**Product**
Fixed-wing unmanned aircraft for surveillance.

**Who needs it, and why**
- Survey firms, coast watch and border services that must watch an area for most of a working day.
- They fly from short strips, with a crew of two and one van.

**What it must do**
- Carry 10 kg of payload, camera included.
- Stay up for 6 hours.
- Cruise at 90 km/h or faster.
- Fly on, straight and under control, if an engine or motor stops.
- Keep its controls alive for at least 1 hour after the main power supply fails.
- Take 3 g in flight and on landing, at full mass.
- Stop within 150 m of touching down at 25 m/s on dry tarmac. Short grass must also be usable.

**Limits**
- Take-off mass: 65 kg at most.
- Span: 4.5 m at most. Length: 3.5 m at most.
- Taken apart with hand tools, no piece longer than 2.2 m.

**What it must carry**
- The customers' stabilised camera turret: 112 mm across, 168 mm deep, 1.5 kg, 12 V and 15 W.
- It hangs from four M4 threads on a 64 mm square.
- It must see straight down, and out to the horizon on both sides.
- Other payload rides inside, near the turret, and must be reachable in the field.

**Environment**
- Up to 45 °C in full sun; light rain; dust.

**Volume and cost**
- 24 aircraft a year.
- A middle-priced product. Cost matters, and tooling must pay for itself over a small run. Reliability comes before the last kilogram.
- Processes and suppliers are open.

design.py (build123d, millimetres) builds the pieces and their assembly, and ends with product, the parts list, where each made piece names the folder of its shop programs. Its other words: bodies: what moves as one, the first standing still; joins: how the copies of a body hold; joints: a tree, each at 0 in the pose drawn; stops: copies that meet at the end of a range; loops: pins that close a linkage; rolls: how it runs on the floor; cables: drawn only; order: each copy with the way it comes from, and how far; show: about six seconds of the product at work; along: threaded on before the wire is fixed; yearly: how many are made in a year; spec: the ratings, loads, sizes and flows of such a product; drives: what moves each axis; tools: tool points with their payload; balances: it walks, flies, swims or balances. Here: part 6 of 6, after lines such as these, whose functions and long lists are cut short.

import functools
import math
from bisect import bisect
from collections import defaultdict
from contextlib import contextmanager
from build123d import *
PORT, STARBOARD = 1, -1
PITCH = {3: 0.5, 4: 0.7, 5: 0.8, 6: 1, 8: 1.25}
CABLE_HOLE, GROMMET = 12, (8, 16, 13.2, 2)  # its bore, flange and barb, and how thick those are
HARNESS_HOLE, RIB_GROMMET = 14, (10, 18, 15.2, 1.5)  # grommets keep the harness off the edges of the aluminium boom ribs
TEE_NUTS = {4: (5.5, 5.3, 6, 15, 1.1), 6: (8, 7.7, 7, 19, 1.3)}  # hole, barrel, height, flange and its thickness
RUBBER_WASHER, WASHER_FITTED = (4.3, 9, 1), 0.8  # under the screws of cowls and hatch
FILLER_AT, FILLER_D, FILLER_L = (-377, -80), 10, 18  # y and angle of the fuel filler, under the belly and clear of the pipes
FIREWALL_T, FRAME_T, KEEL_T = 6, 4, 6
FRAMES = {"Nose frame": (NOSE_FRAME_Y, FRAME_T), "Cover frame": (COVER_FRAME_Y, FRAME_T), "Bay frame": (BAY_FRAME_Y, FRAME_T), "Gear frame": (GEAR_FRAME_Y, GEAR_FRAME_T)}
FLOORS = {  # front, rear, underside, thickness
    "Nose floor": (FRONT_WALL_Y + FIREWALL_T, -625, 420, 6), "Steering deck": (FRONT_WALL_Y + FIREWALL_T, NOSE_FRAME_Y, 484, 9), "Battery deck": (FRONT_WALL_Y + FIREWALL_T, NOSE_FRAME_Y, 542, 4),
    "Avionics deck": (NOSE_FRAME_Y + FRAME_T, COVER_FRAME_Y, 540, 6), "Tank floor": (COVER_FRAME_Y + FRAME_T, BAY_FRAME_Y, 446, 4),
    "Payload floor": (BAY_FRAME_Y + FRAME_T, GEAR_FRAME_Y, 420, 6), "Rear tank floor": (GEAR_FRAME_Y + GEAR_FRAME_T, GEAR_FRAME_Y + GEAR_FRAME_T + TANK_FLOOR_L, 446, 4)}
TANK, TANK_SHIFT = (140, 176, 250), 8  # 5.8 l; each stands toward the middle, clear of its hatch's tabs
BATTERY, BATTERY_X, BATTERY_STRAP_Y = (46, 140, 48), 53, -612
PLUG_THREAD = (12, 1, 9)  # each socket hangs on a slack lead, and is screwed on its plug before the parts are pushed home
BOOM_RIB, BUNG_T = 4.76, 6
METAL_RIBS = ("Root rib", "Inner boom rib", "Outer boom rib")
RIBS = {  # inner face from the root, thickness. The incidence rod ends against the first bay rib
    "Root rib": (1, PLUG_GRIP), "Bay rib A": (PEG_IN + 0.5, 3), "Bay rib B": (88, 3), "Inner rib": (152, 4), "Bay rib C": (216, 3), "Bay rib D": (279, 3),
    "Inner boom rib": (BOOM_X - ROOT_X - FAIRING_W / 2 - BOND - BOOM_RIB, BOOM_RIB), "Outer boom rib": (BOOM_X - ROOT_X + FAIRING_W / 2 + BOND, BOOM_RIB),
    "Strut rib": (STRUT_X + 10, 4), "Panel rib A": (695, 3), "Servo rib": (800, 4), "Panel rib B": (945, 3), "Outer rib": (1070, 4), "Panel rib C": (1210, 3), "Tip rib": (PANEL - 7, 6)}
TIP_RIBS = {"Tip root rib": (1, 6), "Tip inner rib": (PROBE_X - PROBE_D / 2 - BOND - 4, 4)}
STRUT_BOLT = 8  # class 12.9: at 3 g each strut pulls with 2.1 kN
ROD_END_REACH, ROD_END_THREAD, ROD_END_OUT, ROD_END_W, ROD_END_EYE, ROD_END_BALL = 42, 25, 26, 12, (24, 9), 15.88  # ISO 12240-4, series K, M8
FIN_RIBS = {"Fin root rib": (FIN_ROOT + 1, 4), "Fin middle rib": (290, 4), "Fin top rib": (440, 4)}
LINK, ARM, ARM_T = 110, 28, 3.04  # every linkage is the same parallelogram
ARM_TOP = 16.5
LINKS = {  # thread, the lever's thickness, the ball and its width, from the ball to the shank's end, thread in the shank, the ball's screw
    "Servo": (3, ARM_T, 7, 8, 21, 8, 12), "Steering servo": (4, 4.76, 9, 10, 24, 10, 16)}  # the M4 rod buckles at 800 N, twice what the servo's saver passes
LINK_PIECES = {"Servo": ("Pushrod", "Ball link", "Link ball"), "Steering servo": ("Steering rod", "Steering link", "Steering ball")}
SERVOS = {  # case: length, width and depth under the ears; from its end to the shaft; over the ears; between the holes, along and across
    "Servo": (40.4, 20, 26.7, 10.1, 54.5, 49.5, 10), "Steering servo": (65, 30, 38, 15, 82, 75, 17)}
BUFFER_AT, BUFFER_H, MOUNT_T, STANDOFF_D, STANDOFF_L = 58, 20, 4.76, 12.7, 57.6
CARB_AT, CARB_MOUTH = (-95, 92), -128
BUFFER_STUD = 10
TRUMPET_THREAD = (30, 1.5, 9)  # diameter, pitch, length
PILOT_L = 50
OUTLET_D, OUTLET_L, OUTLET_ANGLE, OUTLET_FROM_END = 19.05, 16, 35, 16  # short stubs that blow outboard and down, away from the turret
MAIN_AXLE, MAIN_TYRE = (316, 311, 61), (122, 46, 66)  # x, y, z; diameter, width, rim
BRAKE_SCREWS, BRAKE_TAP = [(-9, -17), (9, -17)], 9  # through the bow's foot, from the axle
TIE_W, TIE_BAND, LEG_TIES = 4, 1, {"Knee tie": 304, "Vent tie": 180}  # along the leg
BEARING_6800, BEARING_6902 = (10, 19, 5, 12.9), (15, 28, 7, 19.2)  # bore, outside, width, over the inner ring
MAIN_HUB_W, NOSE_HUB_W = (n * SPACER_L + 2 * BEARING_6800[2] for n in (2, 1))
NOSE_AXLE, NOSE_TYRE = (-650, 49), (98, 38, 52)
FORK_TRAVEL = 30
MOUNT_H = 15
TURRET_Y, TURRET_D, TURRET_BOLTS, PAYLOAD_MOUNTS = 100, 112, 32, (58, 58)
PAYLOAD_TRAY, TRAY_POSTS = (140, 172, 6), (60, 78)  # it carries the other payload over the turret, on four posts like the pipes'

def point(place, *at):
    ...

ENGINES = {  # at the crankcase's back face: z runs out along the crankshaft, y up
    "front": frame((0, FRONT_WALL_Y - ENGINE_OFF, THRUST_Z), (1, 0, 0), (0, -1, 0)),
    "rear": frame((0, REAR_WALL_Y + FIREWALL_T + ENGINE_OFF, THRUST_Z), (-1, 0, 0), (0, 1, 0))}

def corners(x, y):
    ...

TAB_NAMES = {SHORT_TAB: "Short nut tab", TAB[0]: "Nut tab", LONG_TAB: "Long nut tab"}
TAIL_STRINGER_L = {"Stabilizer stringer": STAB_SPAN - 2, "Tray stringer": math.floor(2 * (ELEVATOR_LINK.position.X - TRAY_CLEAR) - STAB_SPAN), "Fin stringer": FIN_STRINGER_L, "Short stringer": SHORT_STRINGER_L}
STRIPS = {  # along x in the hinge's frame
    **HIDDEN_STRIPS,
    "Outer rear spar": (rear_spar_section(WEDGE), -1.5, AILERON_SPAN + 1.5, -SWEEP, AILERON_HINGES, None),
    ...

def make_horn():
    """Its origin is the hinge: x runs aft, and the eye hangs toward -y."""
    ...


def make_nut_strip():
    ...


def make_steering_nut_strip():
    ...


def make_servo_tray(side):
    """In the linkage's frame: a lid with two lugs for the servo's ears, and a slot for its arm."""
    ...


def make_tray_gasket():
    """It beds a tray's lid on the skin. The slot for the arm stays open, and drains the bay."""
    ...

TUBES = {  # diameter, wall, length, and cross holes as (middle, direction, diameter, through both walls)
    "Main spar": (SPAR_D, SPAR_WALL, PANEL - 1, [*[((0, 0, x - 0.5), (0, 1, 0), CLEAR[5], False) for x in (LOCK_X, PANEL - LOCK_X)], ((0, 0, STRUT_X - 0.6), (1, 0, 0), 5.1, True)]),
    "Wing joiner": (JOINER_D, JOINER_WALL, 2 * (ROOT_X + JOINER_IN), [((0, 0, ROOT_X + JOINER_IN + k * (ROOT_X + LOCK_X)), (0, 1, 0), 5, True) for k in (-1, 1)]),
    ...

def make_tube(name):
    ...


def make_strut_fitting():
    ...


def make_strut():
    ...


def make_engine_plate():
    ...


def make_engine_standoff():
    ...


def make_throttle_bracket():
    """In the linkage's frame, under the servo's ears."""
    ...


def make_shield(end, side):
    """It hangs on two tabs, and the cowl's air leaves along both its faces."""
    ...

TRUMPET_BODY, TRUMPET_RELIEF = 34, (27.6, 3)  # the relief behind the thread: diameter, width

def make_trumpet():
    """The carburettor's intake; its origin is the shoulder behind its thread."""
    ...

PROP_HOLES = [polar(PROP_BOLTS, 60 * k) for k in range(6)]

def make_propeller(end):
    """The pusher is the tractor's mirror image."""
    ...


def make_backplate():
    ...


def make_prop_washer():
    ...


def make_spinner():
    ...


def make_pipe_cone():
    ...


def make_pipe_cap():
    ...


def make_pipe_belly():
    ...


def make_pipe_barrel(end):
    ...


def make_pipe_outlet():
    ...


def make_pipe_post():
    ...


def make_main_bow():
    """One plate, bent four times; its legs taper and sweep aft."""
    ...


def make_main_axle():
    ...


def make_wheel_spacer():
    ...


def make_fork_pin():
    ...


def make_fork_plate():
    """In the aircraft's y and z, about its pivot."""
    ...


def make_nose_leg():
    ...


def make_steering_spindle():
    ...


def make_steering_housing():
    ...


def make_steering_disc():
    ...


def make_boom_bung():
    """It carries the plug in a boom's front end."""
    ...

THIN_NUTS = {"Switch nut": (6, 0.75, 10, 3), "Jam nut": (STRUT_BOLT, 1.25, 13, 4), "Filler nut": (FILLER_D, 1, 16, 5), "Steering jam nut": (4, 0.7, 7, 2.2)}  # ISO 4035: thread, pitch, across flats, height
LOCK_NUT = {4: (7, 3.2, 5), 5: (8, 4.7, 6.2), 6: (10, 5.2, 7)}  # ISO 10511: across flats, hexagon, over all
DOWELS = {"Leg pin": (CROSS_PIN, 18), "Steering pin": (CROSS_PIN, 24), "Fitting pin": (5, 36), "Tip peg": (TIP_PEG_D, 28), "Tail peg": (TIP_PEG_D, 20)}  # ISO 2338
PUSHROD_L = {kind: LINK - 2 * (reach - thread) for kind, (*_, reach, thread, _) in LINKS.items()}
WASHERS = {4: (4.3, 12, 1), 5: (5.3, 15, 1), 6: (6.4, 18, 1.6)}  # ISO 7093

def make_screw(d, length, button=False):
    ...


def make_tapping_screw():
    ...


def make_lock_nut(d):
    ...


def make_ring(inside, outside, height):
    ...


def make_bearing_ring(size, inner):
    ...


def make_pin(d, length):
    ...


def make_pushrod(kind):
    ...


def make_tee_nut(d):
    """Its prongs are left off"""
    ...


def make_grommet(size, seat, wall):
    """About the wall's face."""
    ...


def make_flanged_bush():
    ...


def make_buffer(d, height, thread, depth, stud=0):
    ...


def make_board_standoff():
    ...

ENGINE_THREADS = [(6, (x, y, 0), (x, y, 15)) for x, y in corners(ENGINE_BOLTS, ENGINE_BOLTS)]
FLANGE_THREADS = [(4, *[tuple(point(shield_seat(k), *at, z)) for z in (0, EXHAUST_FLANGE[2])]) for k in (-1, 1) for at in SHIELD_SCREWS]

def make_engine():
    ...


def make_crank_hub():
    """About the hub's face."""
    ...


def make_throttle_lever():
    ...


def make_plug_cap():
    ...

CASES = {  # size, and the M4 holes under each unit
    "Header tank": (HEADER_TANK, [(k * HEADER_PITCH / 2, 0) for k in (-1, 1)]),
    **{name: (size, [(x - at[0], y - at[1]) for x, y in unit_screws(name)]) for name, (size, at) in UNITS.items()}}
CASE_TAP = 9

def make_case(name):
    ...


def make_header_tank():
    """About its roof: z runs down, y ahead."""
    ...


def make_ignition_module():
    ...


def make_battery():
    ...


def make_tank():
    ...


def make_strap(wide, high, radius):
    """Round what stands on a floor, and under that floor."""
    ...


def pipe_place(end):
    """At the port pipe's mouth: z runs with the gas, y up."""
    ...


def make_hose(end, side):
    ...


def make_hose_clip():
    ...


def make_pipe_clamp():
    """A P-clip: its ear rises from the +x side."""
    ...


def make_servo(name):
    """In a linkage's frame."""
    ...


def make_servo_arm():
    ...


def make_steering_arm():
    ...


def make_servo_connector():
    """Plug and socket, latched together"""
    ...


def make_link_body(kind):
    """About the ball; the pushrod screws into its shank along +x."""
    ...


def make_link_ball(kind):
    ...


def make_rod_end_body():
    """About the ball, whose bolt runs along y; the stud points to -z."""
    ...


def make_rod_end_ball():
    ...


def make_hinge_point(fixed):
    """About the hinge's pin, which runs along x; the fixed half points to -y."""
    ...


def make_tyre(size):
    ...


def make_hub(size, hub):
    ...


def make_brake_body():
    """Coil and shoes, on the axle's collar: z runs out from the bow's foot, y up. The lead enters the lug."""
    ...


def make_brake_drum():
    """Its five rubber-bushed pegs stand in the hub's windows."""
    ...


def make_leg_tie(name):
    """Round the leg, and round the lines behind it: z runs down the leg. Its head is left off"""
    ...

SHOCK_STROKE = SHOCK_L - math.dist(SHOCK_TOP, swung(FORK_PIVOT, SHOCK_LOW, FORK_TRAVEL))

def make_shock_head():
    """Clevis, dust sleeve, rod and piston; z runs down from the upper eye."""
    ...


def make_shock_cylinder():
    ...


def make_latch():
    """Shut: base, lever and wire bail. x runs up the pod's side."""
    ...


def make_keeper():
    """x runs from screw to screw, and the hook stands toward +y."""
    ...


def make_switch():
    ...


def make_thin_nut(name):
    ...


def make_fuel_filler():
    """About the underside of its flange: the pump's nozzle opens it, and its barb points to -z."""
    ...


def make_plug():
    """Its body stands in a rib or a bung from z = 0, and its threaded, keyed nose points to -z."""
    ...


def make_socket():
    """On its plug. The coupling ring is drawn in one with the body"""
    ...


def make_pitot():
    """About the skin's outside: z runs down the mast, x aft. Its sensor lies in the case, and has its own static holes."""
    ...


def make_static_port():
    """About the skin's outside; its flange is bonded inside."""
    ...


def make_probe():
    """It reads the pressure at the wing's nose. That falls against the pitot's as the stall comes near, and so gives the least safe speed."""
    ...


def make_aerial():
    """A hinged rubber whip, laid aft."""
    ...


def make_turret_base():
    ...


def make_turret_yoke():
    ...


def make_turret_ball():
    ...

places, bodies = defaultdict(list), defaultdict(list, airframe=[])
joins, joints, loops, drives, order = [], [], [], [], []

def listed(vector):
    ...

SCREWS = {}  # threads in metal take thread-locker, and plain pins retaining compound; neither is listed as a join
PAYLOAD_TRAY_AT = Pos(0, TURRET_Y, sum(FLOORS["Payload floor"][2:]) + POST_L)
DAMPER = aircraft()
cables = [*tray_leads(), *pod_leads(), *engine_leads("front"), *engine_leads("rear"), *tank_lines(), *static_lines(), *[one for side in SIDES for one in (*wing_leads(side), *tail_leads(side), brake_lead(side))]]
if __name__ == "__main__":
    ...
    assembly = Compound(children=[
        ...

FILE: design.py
        *[at * piece for piece in [make_tube("Stabilizer spar")] for at in places["Stabilizer spar"]],  # Stabilizer spar
        *[at * piece for piece in [make_tube("Fin spar")] for at in places["Fin spar"]],  # Fin spar
        *[at * piece for piece in [make_horn()] for at in places["Control horn"]],  # Control horn
        *[at * piece for piece in [make_servo_tray(PORT)] for at in places["Servo tray"]],  # Servo tray
        *[at * piece for piece in [make_servo_tray(STARBOARD)] for at in places["Starboard servo tray"]],  # Starboard servo tray
        *[at * piece for piece in [make_trumpet()] for at in places["Intake trumpet"]],  # Intake trumpet
        *[at * piece for piece in [make_propeller("front")] for at in places["Front propeller"]],  # Front propeller
        *[at * piece for piece in [make_propeller("rear")] for at in places["Rear propeller"]],  # Rear propeller
        *[at * piece for piece in [make_backplate()] for at in places["Spinner backplate"]],  # Spinner backplate
        *[at * piece for piece in [make_prop_washer()] for at in places["Propeller washer"]],  # Propeller washer
        *[at * piece for piece in [make_pipe_barrel("front")] for at in places["Front pipe barrel"]],  # Front pipe barrel
        *[at * piece for piece in [make_pipe_barrel("rear")] for at in places["Rear pipe barrel"]],  # Rear pipe barrel
        *[at * piece for piece in [make_pipe_belly()] for at in places["Pipe belly"]],  # Pipe belly
        *[at * piece for piece in [make_shield("front", PORT)] for at in places["Port front shield"]],  # Port front shield
        *[at * piece for piece in [make_shield("front", STARBOARD)] for at in places["Starboard front shield"]],  # Starboard front shield
        *[at * piece for piece in [make_shield("rear", PORT)] for at in places["Port rear shield"]],  # Port rear shield
        *[at * piece for piece in [make_shield("rear", STARBOARD)] for at in places["Starboard rear shield"]],  # Starboard rear shield
        *[at * piece for piece in [make_tray_gasket()] for at in places["Tray gasket"]],  # Tray gasket
        *[at * piece for piece in [make_nut_strip()] for at in places["Nut strip"]],  # Nut strip
        *[at * piece for piece in [make_steering_nut_strip()] for at in places["Steering nut strip"]],  # Steering nut strip
        *[at * piece for piece in [make_strut_fitting()] for at in places["Strut fitting"]],  # Strut fitting
        *[at * piece for piece in [make_strut()] for at in places["Strut"]],  # Strut
        *[at * piece for piece in [make_boom_bung()] for at in places["Boom bung"]],  # Boom bung
        *[at * piece for piece in [make_engine_plate()] for at in places["Engine plate"]],  # Engine plate
        *[at * piece for piece in [make_engine_standoff()] for at in places["Engine standoff"]],  # Engine standoff
        *[at * piece for piece in [make_throttle_bracket()] for at in places["Throttle bracket"]],  # Throttle bracket
        *[at * piece for piece in [make_spinner()] for at in places["Spinner"]],  # Spinner
        *[at * piece for piece in [make_pipe_cone()] for at in places["Pipe cone"]],  # Pipe cone
        *[at * piece for piece in [make_pipe_cap()] for at in places["Pipe cap"]],  # Pipe cap
        *[at * piece for piece in [make_pipe_outlet()] for at in places["Pipe outlet"]],  # Pipe outlet
        *[at * piece for piece in [make_pipe_post()] for at in places["Pipe post"]],  # Pipe post
        *[at * piece for piece in [make_main_bow()] for at in places["Main bow"]],  # Main bow
        *[at * piece for piece in [make_main_axle()] for at in places["Main axle"]],  # Main axle
        *[at * piece for piece in [make_wheel_spacer()] for at in places["Wheel spacer"]],  # Wheel spacer
        *[at * piece for piece in [make_fork_pin()] for at in places["Fork pin"]],  # Fork pin
        *[at * piece for piece in [make_fork_plate()] for at in places["Fork plate"]],  # Fork plate
        *[at * piece for piece in [make_nose_leg()] for at in places["Nose leg"]],  # Nose leg
        *[at * piece for piece in [make_steering_spindle()] for at in places["Steering spindle"]],  # Steering spindle
        *[at * piece for piece in [make_steering_housing()] for at in places["Steering housing"]],  # Steering housing
        *[at * piece for piece in [make_steering_disc()] for at in places["Steering disc"]],  # Steering disc
        *[at * piece for piece in [make_engine()] for at in places["Engine"]],  # Engine
        *[at * piece for piece in [make_throttle_lever()] for at in places["Throttle lever"]],  # Throttle lever
        *[at * piece for piece in [make_plug_cap()] for at in places["Plug cap"]],  # Plug cap
        *[at * piece for piece in [make_hose_clip()] for at in places["Hose clip"]],  # Hose clip
        *[at * piece for piece in [make_pipe_clamp()] for at in places["Pipe clamp"]],  # Pipe clamp
        *[at * piece for piece in [make_servo("Servo")] for at in places["Servo"]],  # Servo
        *[at * piece for piece in [make_servo_arm()] for at in places["Servo arm"]],  # Servo arm
        *[at * piece for piece in [make_servo("Steering servo")] for at in places["Steering servo"]],  # Steering servo
        *[at * piece for piece in [make_steering_arm()] for at in places["Steering servo arm"]],  # Steering servo arm
        *[at * piece for piece in [make_servo_connector()] for at in places["Servo connector"]],  # Servo connector
        *[at * piece for piece in [make_link_ball("Servo")] for at in places["Link ball"]],  # Link ball
        *[at * piece for piece in [make_link_ball("Steering servo")] for at in places["Steering ball"]],  # Steering ball
        *[at * piece for piece in [make_rod_end_ball()] for at in places["Rod end ball"]],  # Rod end ball
        *[at * piece for piece in [make_shock_head()] for at in places["Shock head"]],  # Shock head
        *[at * piece for piece in [make_shock_cylinder()] for at in places["Shock cylinder"]],  # Shock cylinder
        *[at * piece for piece in [make_aerial()] for at in places["Aerial"]],  # Aerial
        *[at * piece for piece in [make_turret_base()] for at in places["Turret base"]],  # Turret base
        *[at * piece for piece in [make_turret_yoke()] for at in places["Turret yoke"]],  # Turret yoke
        *[at * piece for piece in [make_turret_ball()] for at in places["Turret ball"]],  # Turret ball
        *[at * piece for piece in [make_grommet(GROMMET, CABLE_HOLE, FIREWALL_T)] for at in places["Grommet"]],  # Grommet
        *[at * piece for piece in [make_grommet(RIB_GROMMET, HARNESS_HOLE, BOOM_RIB)] for at in places["Rib grommet"]],  # Rib grommet
        *[at * piece for piece in [make_fuel_filler()] for at in places["Fuel filler"]],  # Fuel filler
        *[at * piece for piece in [make_ignition_module()] for at in places["Ignition module"]],  # Ignition module
        *[at * piece for piece in [make_flanged_bush()] for at in places["Flanged bush"]],  # Flanged bush
        *[at * piece for piece in [make_board_standoff()] for at in places["Board standoff"]],  # Board standoff
        *[at * piece for piece in [make_tapping_screw()] for at in places["Tapping screw"]],  # Tapping screw
        *[at * piece for piece in [make_header_tank()] for at in places["Header tank"]],  # Header tank
        *[at * piece for piece in [make_case("Autopilot")] for at in places["Autopilot"]],  # Autopilot
        *[at * piece for piece in [make_case("Data modem")] for at in places["Data modem"]],  # Data modem
        *[at * piece for piece in [make_case("Receiver")] for at in places["Receiver"]],  # Receiver
        *[at * piece for piece in [make_case("Satellite receiver")] for at in places["Satellite receiver"]],  # Satellite receiver
        *[at * piece for piece in [make_case("Servo regulator")] for at in places["Servo regulator"]],  # Servo regulator
        *[at * piece for piece in [make_hose("front", PORT)] for at in places["Port front hose"]],  # Port front hose
        *[at * piece for piece in [make_hose("rear", PORT)] for at in places["Port rear hose"]],  # Port rear hose
        *[at * piece for piece in [make_hose("front", STARBOARD)] for at in places["Starboard front hose"]],  # Starboard front hose
        *[at * piece for piece in [make_hose("rear", STARBOARD)] for at in places["Starboard rear hose"]],  # Starboard rear hose
        *[at * piece for piece in [make_crank_hub()] for at in places["Crankshaft hub"]],  # Crankshaft hub
        *[at * piece for piece in [make_buffer(25, BUFFER_H, 6, 6, BUFFER_STUD)] for at in places["Engine buffer"]],  # Engine buffer
        *[at * piece for piece in [make_buffer(15, MOUNT_H, 4, 5.5)] for at in places["Rubber mount"]],  # Rubber mount
        *[at * piece for piece in [make_tank()] for at in places["Fuel tank"]],  # Fuel tank
        *[at * piece for piece in [make_strap(TANK[0], TANK[2], 14)] for at in places["Tank strap"]],  # Tank strap
        *[at * piece for piece in [make_strap(BATTERY[0], BATTERY[2], 1)] for at in places["Battery strap"]],  # Battery strap
        *[at * piece for piece in [make_battery()] for at in places["Servo battery"]],  # Servo battery
        *[at * piece for piece in [make_battery()] for at in places["Avionics battery"]],  # Avionics battery
        *[at * piece for piece in [make_pushrod("Servo")] for at in places["Pushrod"]],  # Pushrod
        *[at * piece for piece in [make_pushrod("Steering servo")] for at in places["Steering rod"]],  # Steering rod
        *[at * piece for piece in [make_link_body("Servo")] for at in places["Ball link"]],  # Ball link
        *[at * piece for piece in [make_link_body("Steering servo")] for at in places["Steering link"]],  # Steering link
        *[at * piece for piece in [make_rod_end_body()] for at in places["Rod end"]],  # Rod end
        *[at * piece for piece in [make_hinge_point(True)] for at in places["Hinge point, fixed half"]],  # Hinge point, fixed half
        *[at * piece for piece in [make_hinge_point(False)] for at in places["Hinge point, moving half"]],  # Hinge point, moving half
        *[at * piece for piece in [make_tyre(MAIN_TYRE)] for at in places["Main tyre"]],  # Main tyre
        *[at * piece for piece in [make_hub(MAIN_TYRE, MAIN_HUB_W)] for at in places["Main hub"]],  # Main hub
        *[at * piece for piece in [make_brake_body()] for at in places["Brake body"]],  # Brake body
        *[at * piece for piece in [make_brake_drum()] for at in places["Brake drum"]],  # Brake drum
        *[at * piece for piece in [make_leg_tie("Knee tie")] for at in places["Knee tie"]],  # Knee tie
        *[at * piece for piece in [make_leg_tie("Vent tie")] for at in places["Vent tie"]],  # Vent tie
        *[at * piece for piece in [make_tyre(NOSE_TYRE)] for at in places["Nose tyre"]],  # Nose tyre
        *[at * piece for piece in [make_hub(NOSE_TYRE, NOSE_HUB_W)] for at in places["Nose hub"]],  # Nose hub
        *[at * piece for piece in [make_latch()] for at in places["Draw latch"]],  # Draw latch
        *[at * piece for piece in [make_keeper()] for at in places["Latch keeper"]],  # Latch keeper
        *[at * piece for piece in [make_switch()] for at in places["Ignition switch"]],  # Ignition switch
        *[at * piece for piece in [make_plug()] for at in places["Harness plug"]],  # Harness plug
        *[at * piece for piece in [make_socket()] for at in places["Harness socket"]],  # Harness socket
        *[at * piece for piece in [make_probe()] for at in places["Airspeed probe"]],  # Airspeed probe
        *[at * piece for piece in [make_pitot()] for at in places["Pitot"]],  # Pitot
        *[at * piece for piece in [make_static_port()] for at in places["Static port"]],  # Static port

        *[at * piece for piece in [make_ring(*RUBBER_WASHER)] for at in places["Rubber washer"]],  # Rubber washer
        *[at * piece for piece in [make_bearing_ring(BEARING_6800, True)] for at in places["Bearing 6800 inner ring"]],  # Bearing 6800 inner ring
        *[at * piece for piece in [make_bearing_ring(BEARING_6800, False)] for at in places["Bearing 6800 outer ring"]],  # Bearing 6800 outer ring
        *[at * piece for piece in [make_bearing_ring(BEARING_6902, True)] for at in places["Bearing 6902 inner ring"]],  # Bearing 6902 inner ring
        *[at * piece for piece in [make_bearing_ring(BEARING_6902, False)] for at in places["Bearing 6902 outer ring"]],  # Bearing 6902 outer ring
        *[at * piece for piece in [make_pin(*DOWELS["Leg pin"])] for at in places["Leg pin"]],  # Leg pin
        *[at * piece for piece in [make_pin(*DOWELS["Steering pin"])] for at in places["Steering pin"]],  # Steering pin
        *[at * piece for piece in [make_pin(*DOWELS["Fitting pin"])] for at in places["Fitting pin"]],  # Fitting pin
        *[at * piece for piece in [make_pin(*DOWELS["Tip peg"])] for at in places["Tip peg"]],  # Tip peg
        *[at * piece for piece in [make_pin(*DOWELS["Tail peg"])] for at in places["Tail peg"]],  # Tail peg
        *[at * piece for piece in [make_thin_nut("Switch nut")] for at in places["Switch nut"]],  # Switch nut
        *[at * piece for piece in [make_thin_nut("Jam nut")] for at in places["Jam nut"]],  # Jam nut
        *[at * piece for piece in [make_thin_nut("Filler nut")] for at in places["Filler nut"]],  # Filler nut
        *[at * piece for piece in [make_thin_nut("Steering jam nut")] for at in places["Steering jam nut"]],  # Steering jam nut
        *[at * piece for piece in [make_tee_nut(4)] for at in places["Tee nut M4"]],  # Tee nut M4
        *[at * piece for piece in [make_tee_nut(6)] for at in places["Tee nut M6"]],  # Tee nut M6
        *[at * piece for piece in [make_ring(*WASHERS[4])] for at in places["Washer M4"]],  # Washer M4
        *[at * piece for piece in [make_lock_nut(4)] for at in places["Lock nut M4"]],  # Lock nut M4
        *[at * piece for piece in [make_ring(*WASHERS[5])] for at in places["Washer M5"]],  # Washer M5
        *[at * piece for piece in [make_lock_nut(5)] for at in places["Lock nut M5"]],  # Lock nut M5
        *[at * piece for piece in [make_ring(*WASHERS[6])] for at in places["Washer M6"]],  # Washer M6
        *[at * piece for piece in [make_lock_nut(6)] for at in places["Lock nut M6"]],  # Lock nut M6
        *[at * piece for piece in [make_screw(3, 6)] for at in places["Cap screw M3x6"]],  # Cap screw M3x6
        *[at * piece for piece in [make_screw(3, 8)] for at in places["Cap screw M3x8"]],  # Cap screw M3x8
        *[at * piece for piece in [make_screw(3, 12)] for at in places["Cap screw M3x12"]],  # Cap screw M3x12
        *[at * piece for piece in [make_screw(4, 10)] for at in places["Cap screw M4x10"]],  # Cap screw M4x10
        *[at * piece for piece in [make_screw(4, 12)] for at in places["Cap screw M4x12"]],  # Cap screw M4x12
        *[at * piece for piece in [make_screw(4, 14)] for at in places["Cap screw M4x14"]],  # Cap screw M4x14
        *[at * piece for piece in [make_screw(4, 16)] for at in places["Cap screw M4x16"]],  # Cap screw M4x16
        *[at * piece for piece in [make_screw(4, 30)] for at in places["Cap screw M4x30"]],  # Cap screw M4x30
        *[at * piece for piece in [make_screw(5, 16)] for at in places["Cap screw M5x16"]],  # Cap screw M5x16
        *[at * piece for piece in [make_screw(5, 25)] for at in places["Cap screw M5x25"]],  # Cap screw M5x25
        *[at * piece for piece in [make_screw(5, 45)] for at in places["Cap screw M5x45"]],  # Cap screw M5x45
        *[at * piece for piece in [make_screw(5, 60)] for at in places["Cap screw M5x60"]],  # Cap screw M5x60
        *[at * piece for piece in [make_screw(6, 10)] for at in places["Cap screw M6x10, thread lock"]],  # Cap screw M6x10, thread lock
        *[at * piece for piece in [make_screw(6, 20)] for at in places["Cap screw M6x20"]],  # Cap screw M6x20
        *[at * piece for piece in [make_screw(6, 35)] for at in places["Cap screw M6x35"]],  # Cap screw M6x35
        *[at * piece for piece in [make_screw(6, 75)] for at in places["Cap screw M6x75"]],  # Cap screw M6x75
        *[at * piece for piece in [make_screw(8, 20)] for at in places["Cap screw M8x20"]],  # Cap screw M8x20
        *[at * piece for piece in [make_screw(8, 25)] for at in places["Cap screw M8x25"]],  # Cap screw M8x25
        *[at * piece for piece in [make_screw(3, 6, button=True)] for at in places["Button screw M3x6"]],  # Button screw M3x6
        *[at * piece for piece in [make_screw(3, 8, button=True)] for at in places["Button screw M3x8"]],  # Button screw M3x8
        *[at * piece for piece in [make_screw(4, 6, button=True)] for at in places["Button screw M4x6"]],  # Button screw M4x6
        *[at * piece for piece in [make_screw(4, 8, button=True)] for at in places["Button screw M4x8"]],  # Button screw M4x8
        *[at * piece for piece in [make_screw(4, 16, button=True)] for at in places["Button screw M4x16"]],  # Button screw M4x16
        *[at * piece for piece in [make_screw(5, 10, button=True)] for at in places["Button screw M5x10"]],  # Button screw M5x10
        *[at * piece for piece in [make_screw(5, 12, button=True)] for at in places["Button screw M5x12"]],  # Button screw M5x12
        *[at * piece for piece in [make_screw(5, 60, button=True)] for at in places["Button screw M5x60"]],  # Button screw M5x60
    ])


def made(material, finish, *names):
    return {name: {"folder": name.lower().replace(" ", "_"), "material": material, "finish": finish} for name in names}


def bought(name, material, finish, grams, *threads, stud=None, **words):
    """Threads are female, and given as diameter, mouth and floor; a stud is male."""
    pitches = {**PITCH, **dict((TRUMPET_THREAD[:2], PLUG_THREAD[:2]))}
    holes = [{"male": False, "d": d, "pitch": pitches[d], "from": list(mouth), "to": list(floor)} for d, mouth, floor in threads] + ([male(*stud)] if stud else [])
    return {"bought": name, "material": material, "finish": finish, "grams": grams, **({"threads": holes} if holes else {}), **words}


def male(d, pitch, start, end):
    return {"male": True, "d": d, "pitch": pitch, "from": list(start), "to": list(end)}


def case(name, what, finish, grams, material="aluminium"):
    return {name: bought(what, material, finish, grams, *[(4, (*at, 0), (*at, CASE_TAP)) for at in CASES[name][1]])}


def handed_names(*names):
    return [f"{side} {name}" for name in names for side in ("Port", "Starboard")]


WHITE, RED, ALLOY = "#f2f2f0 paint", "#e3141e paint", "aluminium 6061-T6"
HARD_TUBES = ("Main spar", "Wing joiner", "Tip joiner", "Incidence rod", "Fin spar")
ENGINE = "two-stroke opposed twin petrol engine (aero motor) 120 cc, 5 kW at 7000 rpm, with 500 W generator, 12.6 V regulator and carburettor"
SERVO_NAME = "hobby servo standard 65 g, digital, 6 to 8.4 V, 3.2 N m, with 28 mm aluminium arm"
STEERING_SERVO = "hobby servo giant 160 g, digital, steel gears, 6 to 8.4 V, 9.6 N m, with 28 mm aluminium arm on a sprung servo saver that gives at 11 N m"
TURRET = "camera gimbal 112 mm with pan and tilt servo motor, day and thermal, 12 V 15 W, slip ring"
SHOCK = "oil-damped gas spring shock absorber, 191 mm between eyes, 20 mm stroke, 150 to 2000 N"  # 90 to 600 N at the wheel
BRAKE = "electromagnetic drum brake 56 mm for a 122 mm aircraft wheel, 5 N m, 7.4 V 8 W"
HINGE_POINT, ROD_END = "pinned nylon hinge point 4.8 x 48", "rod end M8, male, right-hand, bore 8, 10 kN"
BALL_LINKS = {"Servo": ("ball link M3, ball bore 3", 0.7, 1.3), "Steering servo": ("heavy ball link M4, ball bore 4, 1 kN", 1.5, 2.7)}  # grams of body and ball

product = {
    "name": "Twin-boom push-pull observation UAV",
    "yearly": 24,
    "pieces": {
        **made("ASA", WHITE, *handed_names("pod half", "upper wing skin", "lower wing skin", "inner fin skin", "outer fin skin", "boom block", "tail socket", "air scoop"),
               "Boom fairing", "Lower cowl", "Rear upper cowl", "Rear lower cowl", "Hatch", "Tank hatch", "Upper stabilizer skin", "Lower stabilizer skin", "Servo tray", "Starboard servo tray"),
        **made("ASA", RED, "Top cover", *handed_names("upper tip skin", "lower tip skin")),
        **made("plywood", "birch", "Keel", "Keelson", *FRAMES, *list(FLOORS)[:-1], "Avionics tray", "Payload tray", *[name for name in RIBS if name not in METAL_RIBS], *TIP_RIBS, *FIN_RIBS,
               "Stabilizer rib", "Boom bung"),
        **made("ASA", "white plastic", *handed_names("tip rim"), "Fin rim"),
        **made("plywood", "#4a4d52 paint", "Front firewall", "Rear firewall"),
        **made("spruce", "spruce", "Stringer", *TAIL_STRINGER_L),
        **made("spruce", WHITE, *[name for name in STRIPS if name.endswith("spar")]),
        **made("cedar", "cedar", *[name for name in STRIPS if name.endswith("strip")]),
        **made("cedar", WHITE, "Trailing edge", "Aileron", "Elevator"),
        **made("cedar", "#d8401c paint", "Rudder"),
        **made("plywood", WHITE, "Trailing edge skin", "Aileron skin", "Elevator skin"),
        **made("plywood", "#d8401c paint", "Rudder skin"),
        **made("maple", "cherry", "Front propeller", "Rear propeller"),
        **made(ALLOY, "aluminium", *[name for name in TUBES if name not in ("Boom", "Starboard boom", *HARD_TUBES)], *METAL_RIBS, "Torque box", "Rod doubler", "Cowl stay", "Cowl tongue", "Steering nut strip",
               *TAB_NAMES.values(), "Backing plate", "Nut strip", "Joiner doubler", "Gear cheek", "Payload plate", "Control horn", "Strut", "Strut fitting",
               "Engine plate", "Engine standoff", "Spinner backplate", "Propeller washer", "Front pipe barrel", "Rear pipe barrel", "Pipe belly", "Pipe outlet", "Pipe post",
               "Wheel spacer", "Fork plate", "Nose leg", "Steering housing", "Steering disc"),
        "Intake trumpet": {"folder": "intake_trumpet", "material": ALLOY, "finish": "aluminium", "threads": [male(*TRUMPET_THREAD[:2], (0, 0, -TRUMPET_THREAD[2]), (0, 0, -TRUMPET_RELIEF[1]))]},
        **made(ALLOY, "#15161a paint", "Boom", "Starboard boom"),
        **made("aluminium 5052-H32", "aluminium", "Throttle bracket", "Pipe cone", "Pipe cap", *handed_names("front shield", "rear shield")),
        **made("aluminium 5052-H32", "polished aluminium", "Spinner"),
        **made("aluminium 7075-T6", "aluminium", *HARD_TUBES, "Strut tie", "Gear plate", "Main bow", "Bow clamp", "Main axle"),
        **made("stainless steel 303", "stainless steel", "Fork pin"),
        **made("alloy steel 42CrMo4", "zinc steel", "Steering spindle"),
        **made("foam", "black foam", "Tray gasket"),
        **made("FR4", "green", "Power board"),
        "Engine": bought(ENGINE, "aluminium", "aluminium", 3020, *ENGINE_THREADS, *FLANGE_THREADS, (TRUMPET_THREAD[0], (0, CARB_MOUTH, CARB_AT[1]), (0, CARB_MOUTH + TRUMPET_THREAD[2] + 2, CARB_AT[1]))),
        "Crankshaft hub": bought(ENGINE, "steel", "steel", 270, *[(5, (*at, 0), (*at, -14)) for at in PROP_HOLES], (5, (0, 0, PILOT_L), (0, 0, PILOT_L - 16))),
        "Throttle lever": bought(ENGINE, "steel", "zinc steel", 10, (3, (0, -ARM, ARM_TOP), (0, -ARM, ARM_TOP - ARM_T))),
        "Plug cap": bought("screened spark plug cap, M10 plug", "silicone", "#2a2a2c plastic", 22),
        "Engine buffer": bought("rubber buffer mount 25 x 20 M6, stud 10 mm and tapped hole", "steel and rubber", "black rubber", 27, (6, (0, 0, BUFFER_H), (0, 0, BUFFER_H - 6)), stud=(6, 1, (0, 0, 0), (0, 0, -BUFFER_STUD))),
        "Rubber mount": bought("rubber buffer mount 15 x 15 M4, two tapped holes", "steel and rubber", "black rubber", 7, (4, (0, 0, 0), (0, 0, 5.5)), (4, (0, 0, MOUNT_H), (0, 0, MOUNT_H - 5.5))),
        **{name: bought("corrugated stainless exhaust hose, 28.6 bore", "stainless steel 304", "stainless steel", 90, flexible=True) for name in handed_names("front hose", "rear hose")},
        "Hose clip": bought("worm-drive hose clip 20-32", "stainless steel 304", "stainless steel", 12),
        "Pipe clamp": bought("exhaust P-clip 60 mm", "stainless steel 304", "stainless steel", 29),
        "Ignition module": bought("twin-cylinder ignition module 6 to 8.4 V 0.8 A, with tachometer output", "aluminium", "aluminium", 160),
        **case("Header tank", "header tank 0.25 l, inlet elbow in the roof, two pick-ups and a filling barb in the floor", "white plastic", 90, "HDPE"),
        **case("Autopilot", "autopilot with inertial, magnetic and barometric sensors, static inlet, 3.3 V outputs, two tachometer inputs, 6 to 16 V 3 W", "black plastic", 110),
        **case("Data modem", "data and video modem 12 V 12 W", "aluminium", 130),
        **case("Receiver", "manual-control receiver 5 V 0.5 W", "black plastic", 22, "ABS"),
        **case("Satellite receiver", "satellite position receiver with patch aerial 5 V 0.5 W", "black plastic", 45, "ABS"),
        **case("Servo regulator", "step-down regulator for servos, 9 to 16 V in, 8.4 V 15 A out", "aluminium", 85),
        "Fuel tank": bought("fuel tank 5.8 l, clunk on the front barb, vent on the rear one", "HDPE", "white plastic", 380),
        "Fuel filler": bought("self-closing fuel filler valve for petrol, M10 x 1 bush, 3 mm barb", "aluminium", "aluminium", 5, stud=(FILLER_D, 1, (0, 0, 0), (0, 0, -10))),
        **{name: bought("hook-and-loop strap 25 mm", "fabric webbing", "black", grams) for name, grams in (("Tank strap", 18), ("Battery strap", 5))},
        "Servo battery": bought("lithium battery pack 7.4 V 10 Ah with protection and thermistor", "ABS", "blue plastic", 520),
        "Avionics battery": bought("lithium battery pack 11.1 V 7 Ah with protection and thermistor", "ABS", "blue plastic", 560),
        "Servo": bought(SERVO_NAME, "pa6, glass-filled", "black plastic", 63.8),
        "Steering servo": bought(STEERING_SERVO, "aluminium", "black plastic", 158),
        **{f"{kind} arm": bought(name, "aluminium", "aluminium", grams, (LINKS[kind][0], (0, -ARM, ARM_TOP), (0, -ARM, ARM_TOP - LINKS[kind][1])))
           for kind, name, grams in zip(SERVOS, (SERVO_NAME, STEERING_SERVO), (4, 16))},
        "Servo connector": bought("keyed in-line servo plug and socket with latch, 3 pins of 5 A", "PA6", "black plastic", 1.6),
        **{LINK_PIECES[kind][0]: {"bought": f"ROD M{LINKS[kind][0]}x{PUSHROD_L[kind]}"} for kind in LINKS},
        **{LINK_PIECES[kind][1]: bought(BALL_LINKS[kind][0], "PA6", "black plastic", BALL_LINKS[kind][1], (d, (reach, 0, 0), (reach - thread - 2, 0, 0))) for kind, (d, *_, reach, thread, _) in LINKS.items()},
        **{LINK_PIECES[kind][2]: bought(name, "brass", "brass", grams) for kind, (name, _, grams) in BALL_LINKS.items()},
        "Rod end": bought(ROD_END, "steel", "zinc steel", 21.7, stud=(STRUT_BOLT, PITCH[STRUT_BOLT], (0, 0, -ROD_END_REACH), (0, 0, ROD_END_THREAD - ROD_END_REACH))),
        "Rod end ball": bought(ROD_END, "bearing steel", "chrome", 10.3),
        **{f"Hinge point, {half} half": bought(HINGE_POINT, "PA6", "white plastic", 0.5) for half in ("fixed", "moving")},
        "Main tyre": bought("aircraft wheel 122 x 46", "rubber", "black rubber", 210),
        "Main hub": bought("aircraft wheel 122 x 46", "aluminium", "aluminium", 120),
        "Brake body": bought(BRAKE, "aluminium", "aluminium", 110, *[(4, (*at, 0), (*at, BRAKE_TAP)) for at in BRAKE_SCREWS]),
        "Brake drum": bought(BRAKE, "steel", "blackened steel", 90),
        **{name: bought("cable tie 4 mm", "PA6", "black plastic", 0.6, flexible=True) for name in LEG_TIES},
        "Nose tyre": bought("aircraft wheel 98 x 38", "rubber", "black rubber", 115),
        "Nose hub": bought("aircraft wheel 98 x 38", "aluminium", "aluminium", 75),
        "Shock head": bought(SHOCK, "steel", "#4a4c50 paint", 60),
        "Shock cylinder": bought(SHOCK, "aluminium", "#1f5596 paint", 70),
        "Draw latch": bought("over-centre draw latch 40 mm, wire bail", "stainless steel 304", "stainless steel", 7),
        "Latch keeper": bought("keeper for draw latch 40 mm", "stainless steel 304", "stainless steel", 1.5),
        "Ignition switch": bought("toggle switch, on-off, 6 A, M6 x 0.75 bush", "PA6", "black plastic", 4.5, stud=(6, 0.75, (0, 0, 0), (0, 0, 8))),
        **{name: {"bought": f"ISO4035 M{d}" + f"x{pitch}" * (pitch != PITCH.get(d))} for name, (d, pitch, _, _) in THIN_NUTS.items()},
        "Harness plug": bought("keyed circular panel plug 16 mm, M12 x 1, 12 pins of 5 A and one coaxial", "PBT", "black plastic", 9, stud=(*PLUG_THREAD[:2], (0, 0, 0), (0, 0, -PLUG_THREAD[2]))),
        "Harness socket": bought("keyed circular cable socket 16 mm, coupling ring M12 x 1, 12 pins of 5 A and one coaxial", "PBT", "black plastic", 9, (PLUG_THREAD[0], (0, 0, 0), (0, 0, -PLUG_THREAD[2] - 2))),
        "Airspeed probe": bought("flush leading-edge inlet with pressure sensor, 5 V 0.1 W", "aluminium", "aluminium", 18, inside="black"),
        "Pitot": bought("pitot-static tube 6 mm on a blade mast, with differential pressure sensor, 5 V 0.1 W", "aluminium", "aluminium", 16),
        "Static port": bought("flush static port 5 mm with 3 mm barb", "ABS", "black plastic", 0.4),
        "Aerial": bought("hinged whip aerial 900 MHz", "TPE", "black plastic", 35),
        "Turret base": bought(TURRET, "aluminium", "#d8d8d6 paint", 600, *[(4, (*at, 0), (*at, -CASE_TAP)) for at in corners(TURRET_BOLTS, TURRET_BOLTS)]),
        "Turret yoke": bought(TURRET, "aluminium", "#d8d8d6 paint", 350),
        "Turret ball": bought(TURRET, "aluminium", "#d8d8d6 paint", 550, inside="black"),
        **{f"Tee nut M{d}": bought(f"tee nut M{d} x {high}, steel", "mild steel", "zinc steel", grams, (d, (0, 0, thick - high), (0, 0, thick))) for (d, (_, _, high, _, thick)), grams in zip(TEE_NUTS.items(), (2, 3.8))},
        "Grommet": bought("push-in rubber grommet for a 12 mm hole, 8 bore, 6 mm panel", "rubber NBR", "black rubber", 1.4, flexible=True),
        "Rib grommet": bought("push-in rubber grommet for a 14 mm hole, 10 bore, 4.8 mm panel", "rubber NBR", "black rubber", 0.9, flexible=True),
        "Flanged bush": bought("flanged plain bush 10 x 12 x 7, flange 18, plastic", "filled pa6 with solid lubricant", "dark grey plastic", 0.56),
        "Board standoff": bought("brass board spacer M3 x 10, tapped through", "brass", "brass", 1.76, (3, (0, 0, 0), (0, 0, 5)), (3, (0, 0, 10), (0, 0, 5))),
        **{f"Bearing {size} {which} ring": bought(f"BEARING {size}-2RS, sealed, {hole} x {outside} x {wide}", "bearing steel", "steel", grams)
           for size, (hole, outside, wide, _), rings in ((6800, BEARING_6800, (2, 3.5)), (6902, BEARING_6902, (6, 10))) for which, grams in zip(("inner", "outer"), rings)},
        **{name: {"bought": f"ISO2338 {d}x{length}"} for name, (d, length) in DOWELS.items()},
        **{name: {"bought": f"{'ISO7380' if button else 'ISO4762'} M{d}x{length}"} for name, (d, length, button) in SCREWS.items()},
        **{f"Lock nut M{d}": {"bought": f"ISO10511 M{d}"} for d in LOCK_NUT},
        **{f"Washer M{d}": bought(f"large washer ISO7093 M{d}, {size[1]} x {size[2]}, zinc steel", "mild steel", "zinc steel", round(0.0053 * size[1] ** 2 * size[2], 1)) for d, size in WASHERS.items()},
        "Rubber washer": bought("rubber sealing washer M4, 9 x 1", "rubber EPDM", "black rubber", 0.06),
        "Tapping screw": {"bought": "TAPPING 2.9x9.5"}},
    "bodies": dict(bodies),
    "joins": joins,
    "joints": joints,
    "loops": loops,
    "drives": drives,
    "stops": [{"joint": joint, "at": at, "between": DAMPER} for joint, top in (("nose fork", FORK_TRAVEL), ("shock cylinder", round(SHOCK_STROKE, 2))) for at in (0, top)],
    "tools": [{"on": "Payload tray-1", "at": listed(point(PAYLOAD_TRAY_AT, 0, 0, PAYLOAD_TRAY[2])), "payload_kg": 8.5}],
    "balances": True,
    "rolls": {"along": [0, -1, 0], "wheels": [["nose wheel", "Nose tyre-1"], ["port wheel", "Main tyre-1"], ["starboard wheel", "Main tyre-2"]]},
    "cables": cables,
    "order": order,
    "show": [
        {"move": {"port aileron": 20, "starboard aileron": -15, "port elevator": 25, "starboard elevator": 25, "port rudder": -25, "starboard rudder": 25, "nose steering": 30}, "seconds": 1},
        {"move": {"port aileron": -15, "starboard aileron": 20, "port elevator": -25, "starboard elevator": -25, "port rudder": 25, "starboard rudder": -25, "nose steering": -30}, "seconds": 1},
        {"move": {"port aileron": 0, "starboard aileron": 0, "port elevator": 0, "starboard elevator": 0, "port rudder": 0, "starboard rudder": 0, "nose steering": 0,
                  "front throttle": 35, "rear throttle": 35, "front propeller": 540, "rear propeller": 540}, "seconds": 1},
        {"move": {"front propeller": 3600, "rear propeller": 3600, "roll": 900, "port elevator": 15, "starboard elevator": 15, "turret pan": 200, "turret tilt": 60}, "seconds": 3, "steady": True}],
    "spec": {"grams": 40800, "size": [4000, 3090, None], "volts": 11.1, "run_hours": 6,
             "flows": [{"of": "exhaust gas", "bar": 0.3, "in": listed(point(pipe_place(end), 0, 0, 5)), "out": listed(point(outlet, 0, 0, OUTLET_L - 3)), "bore": 15}
                       for end, outlet in zip(ENGINES, places["Pipe outlet"][::2])]}}
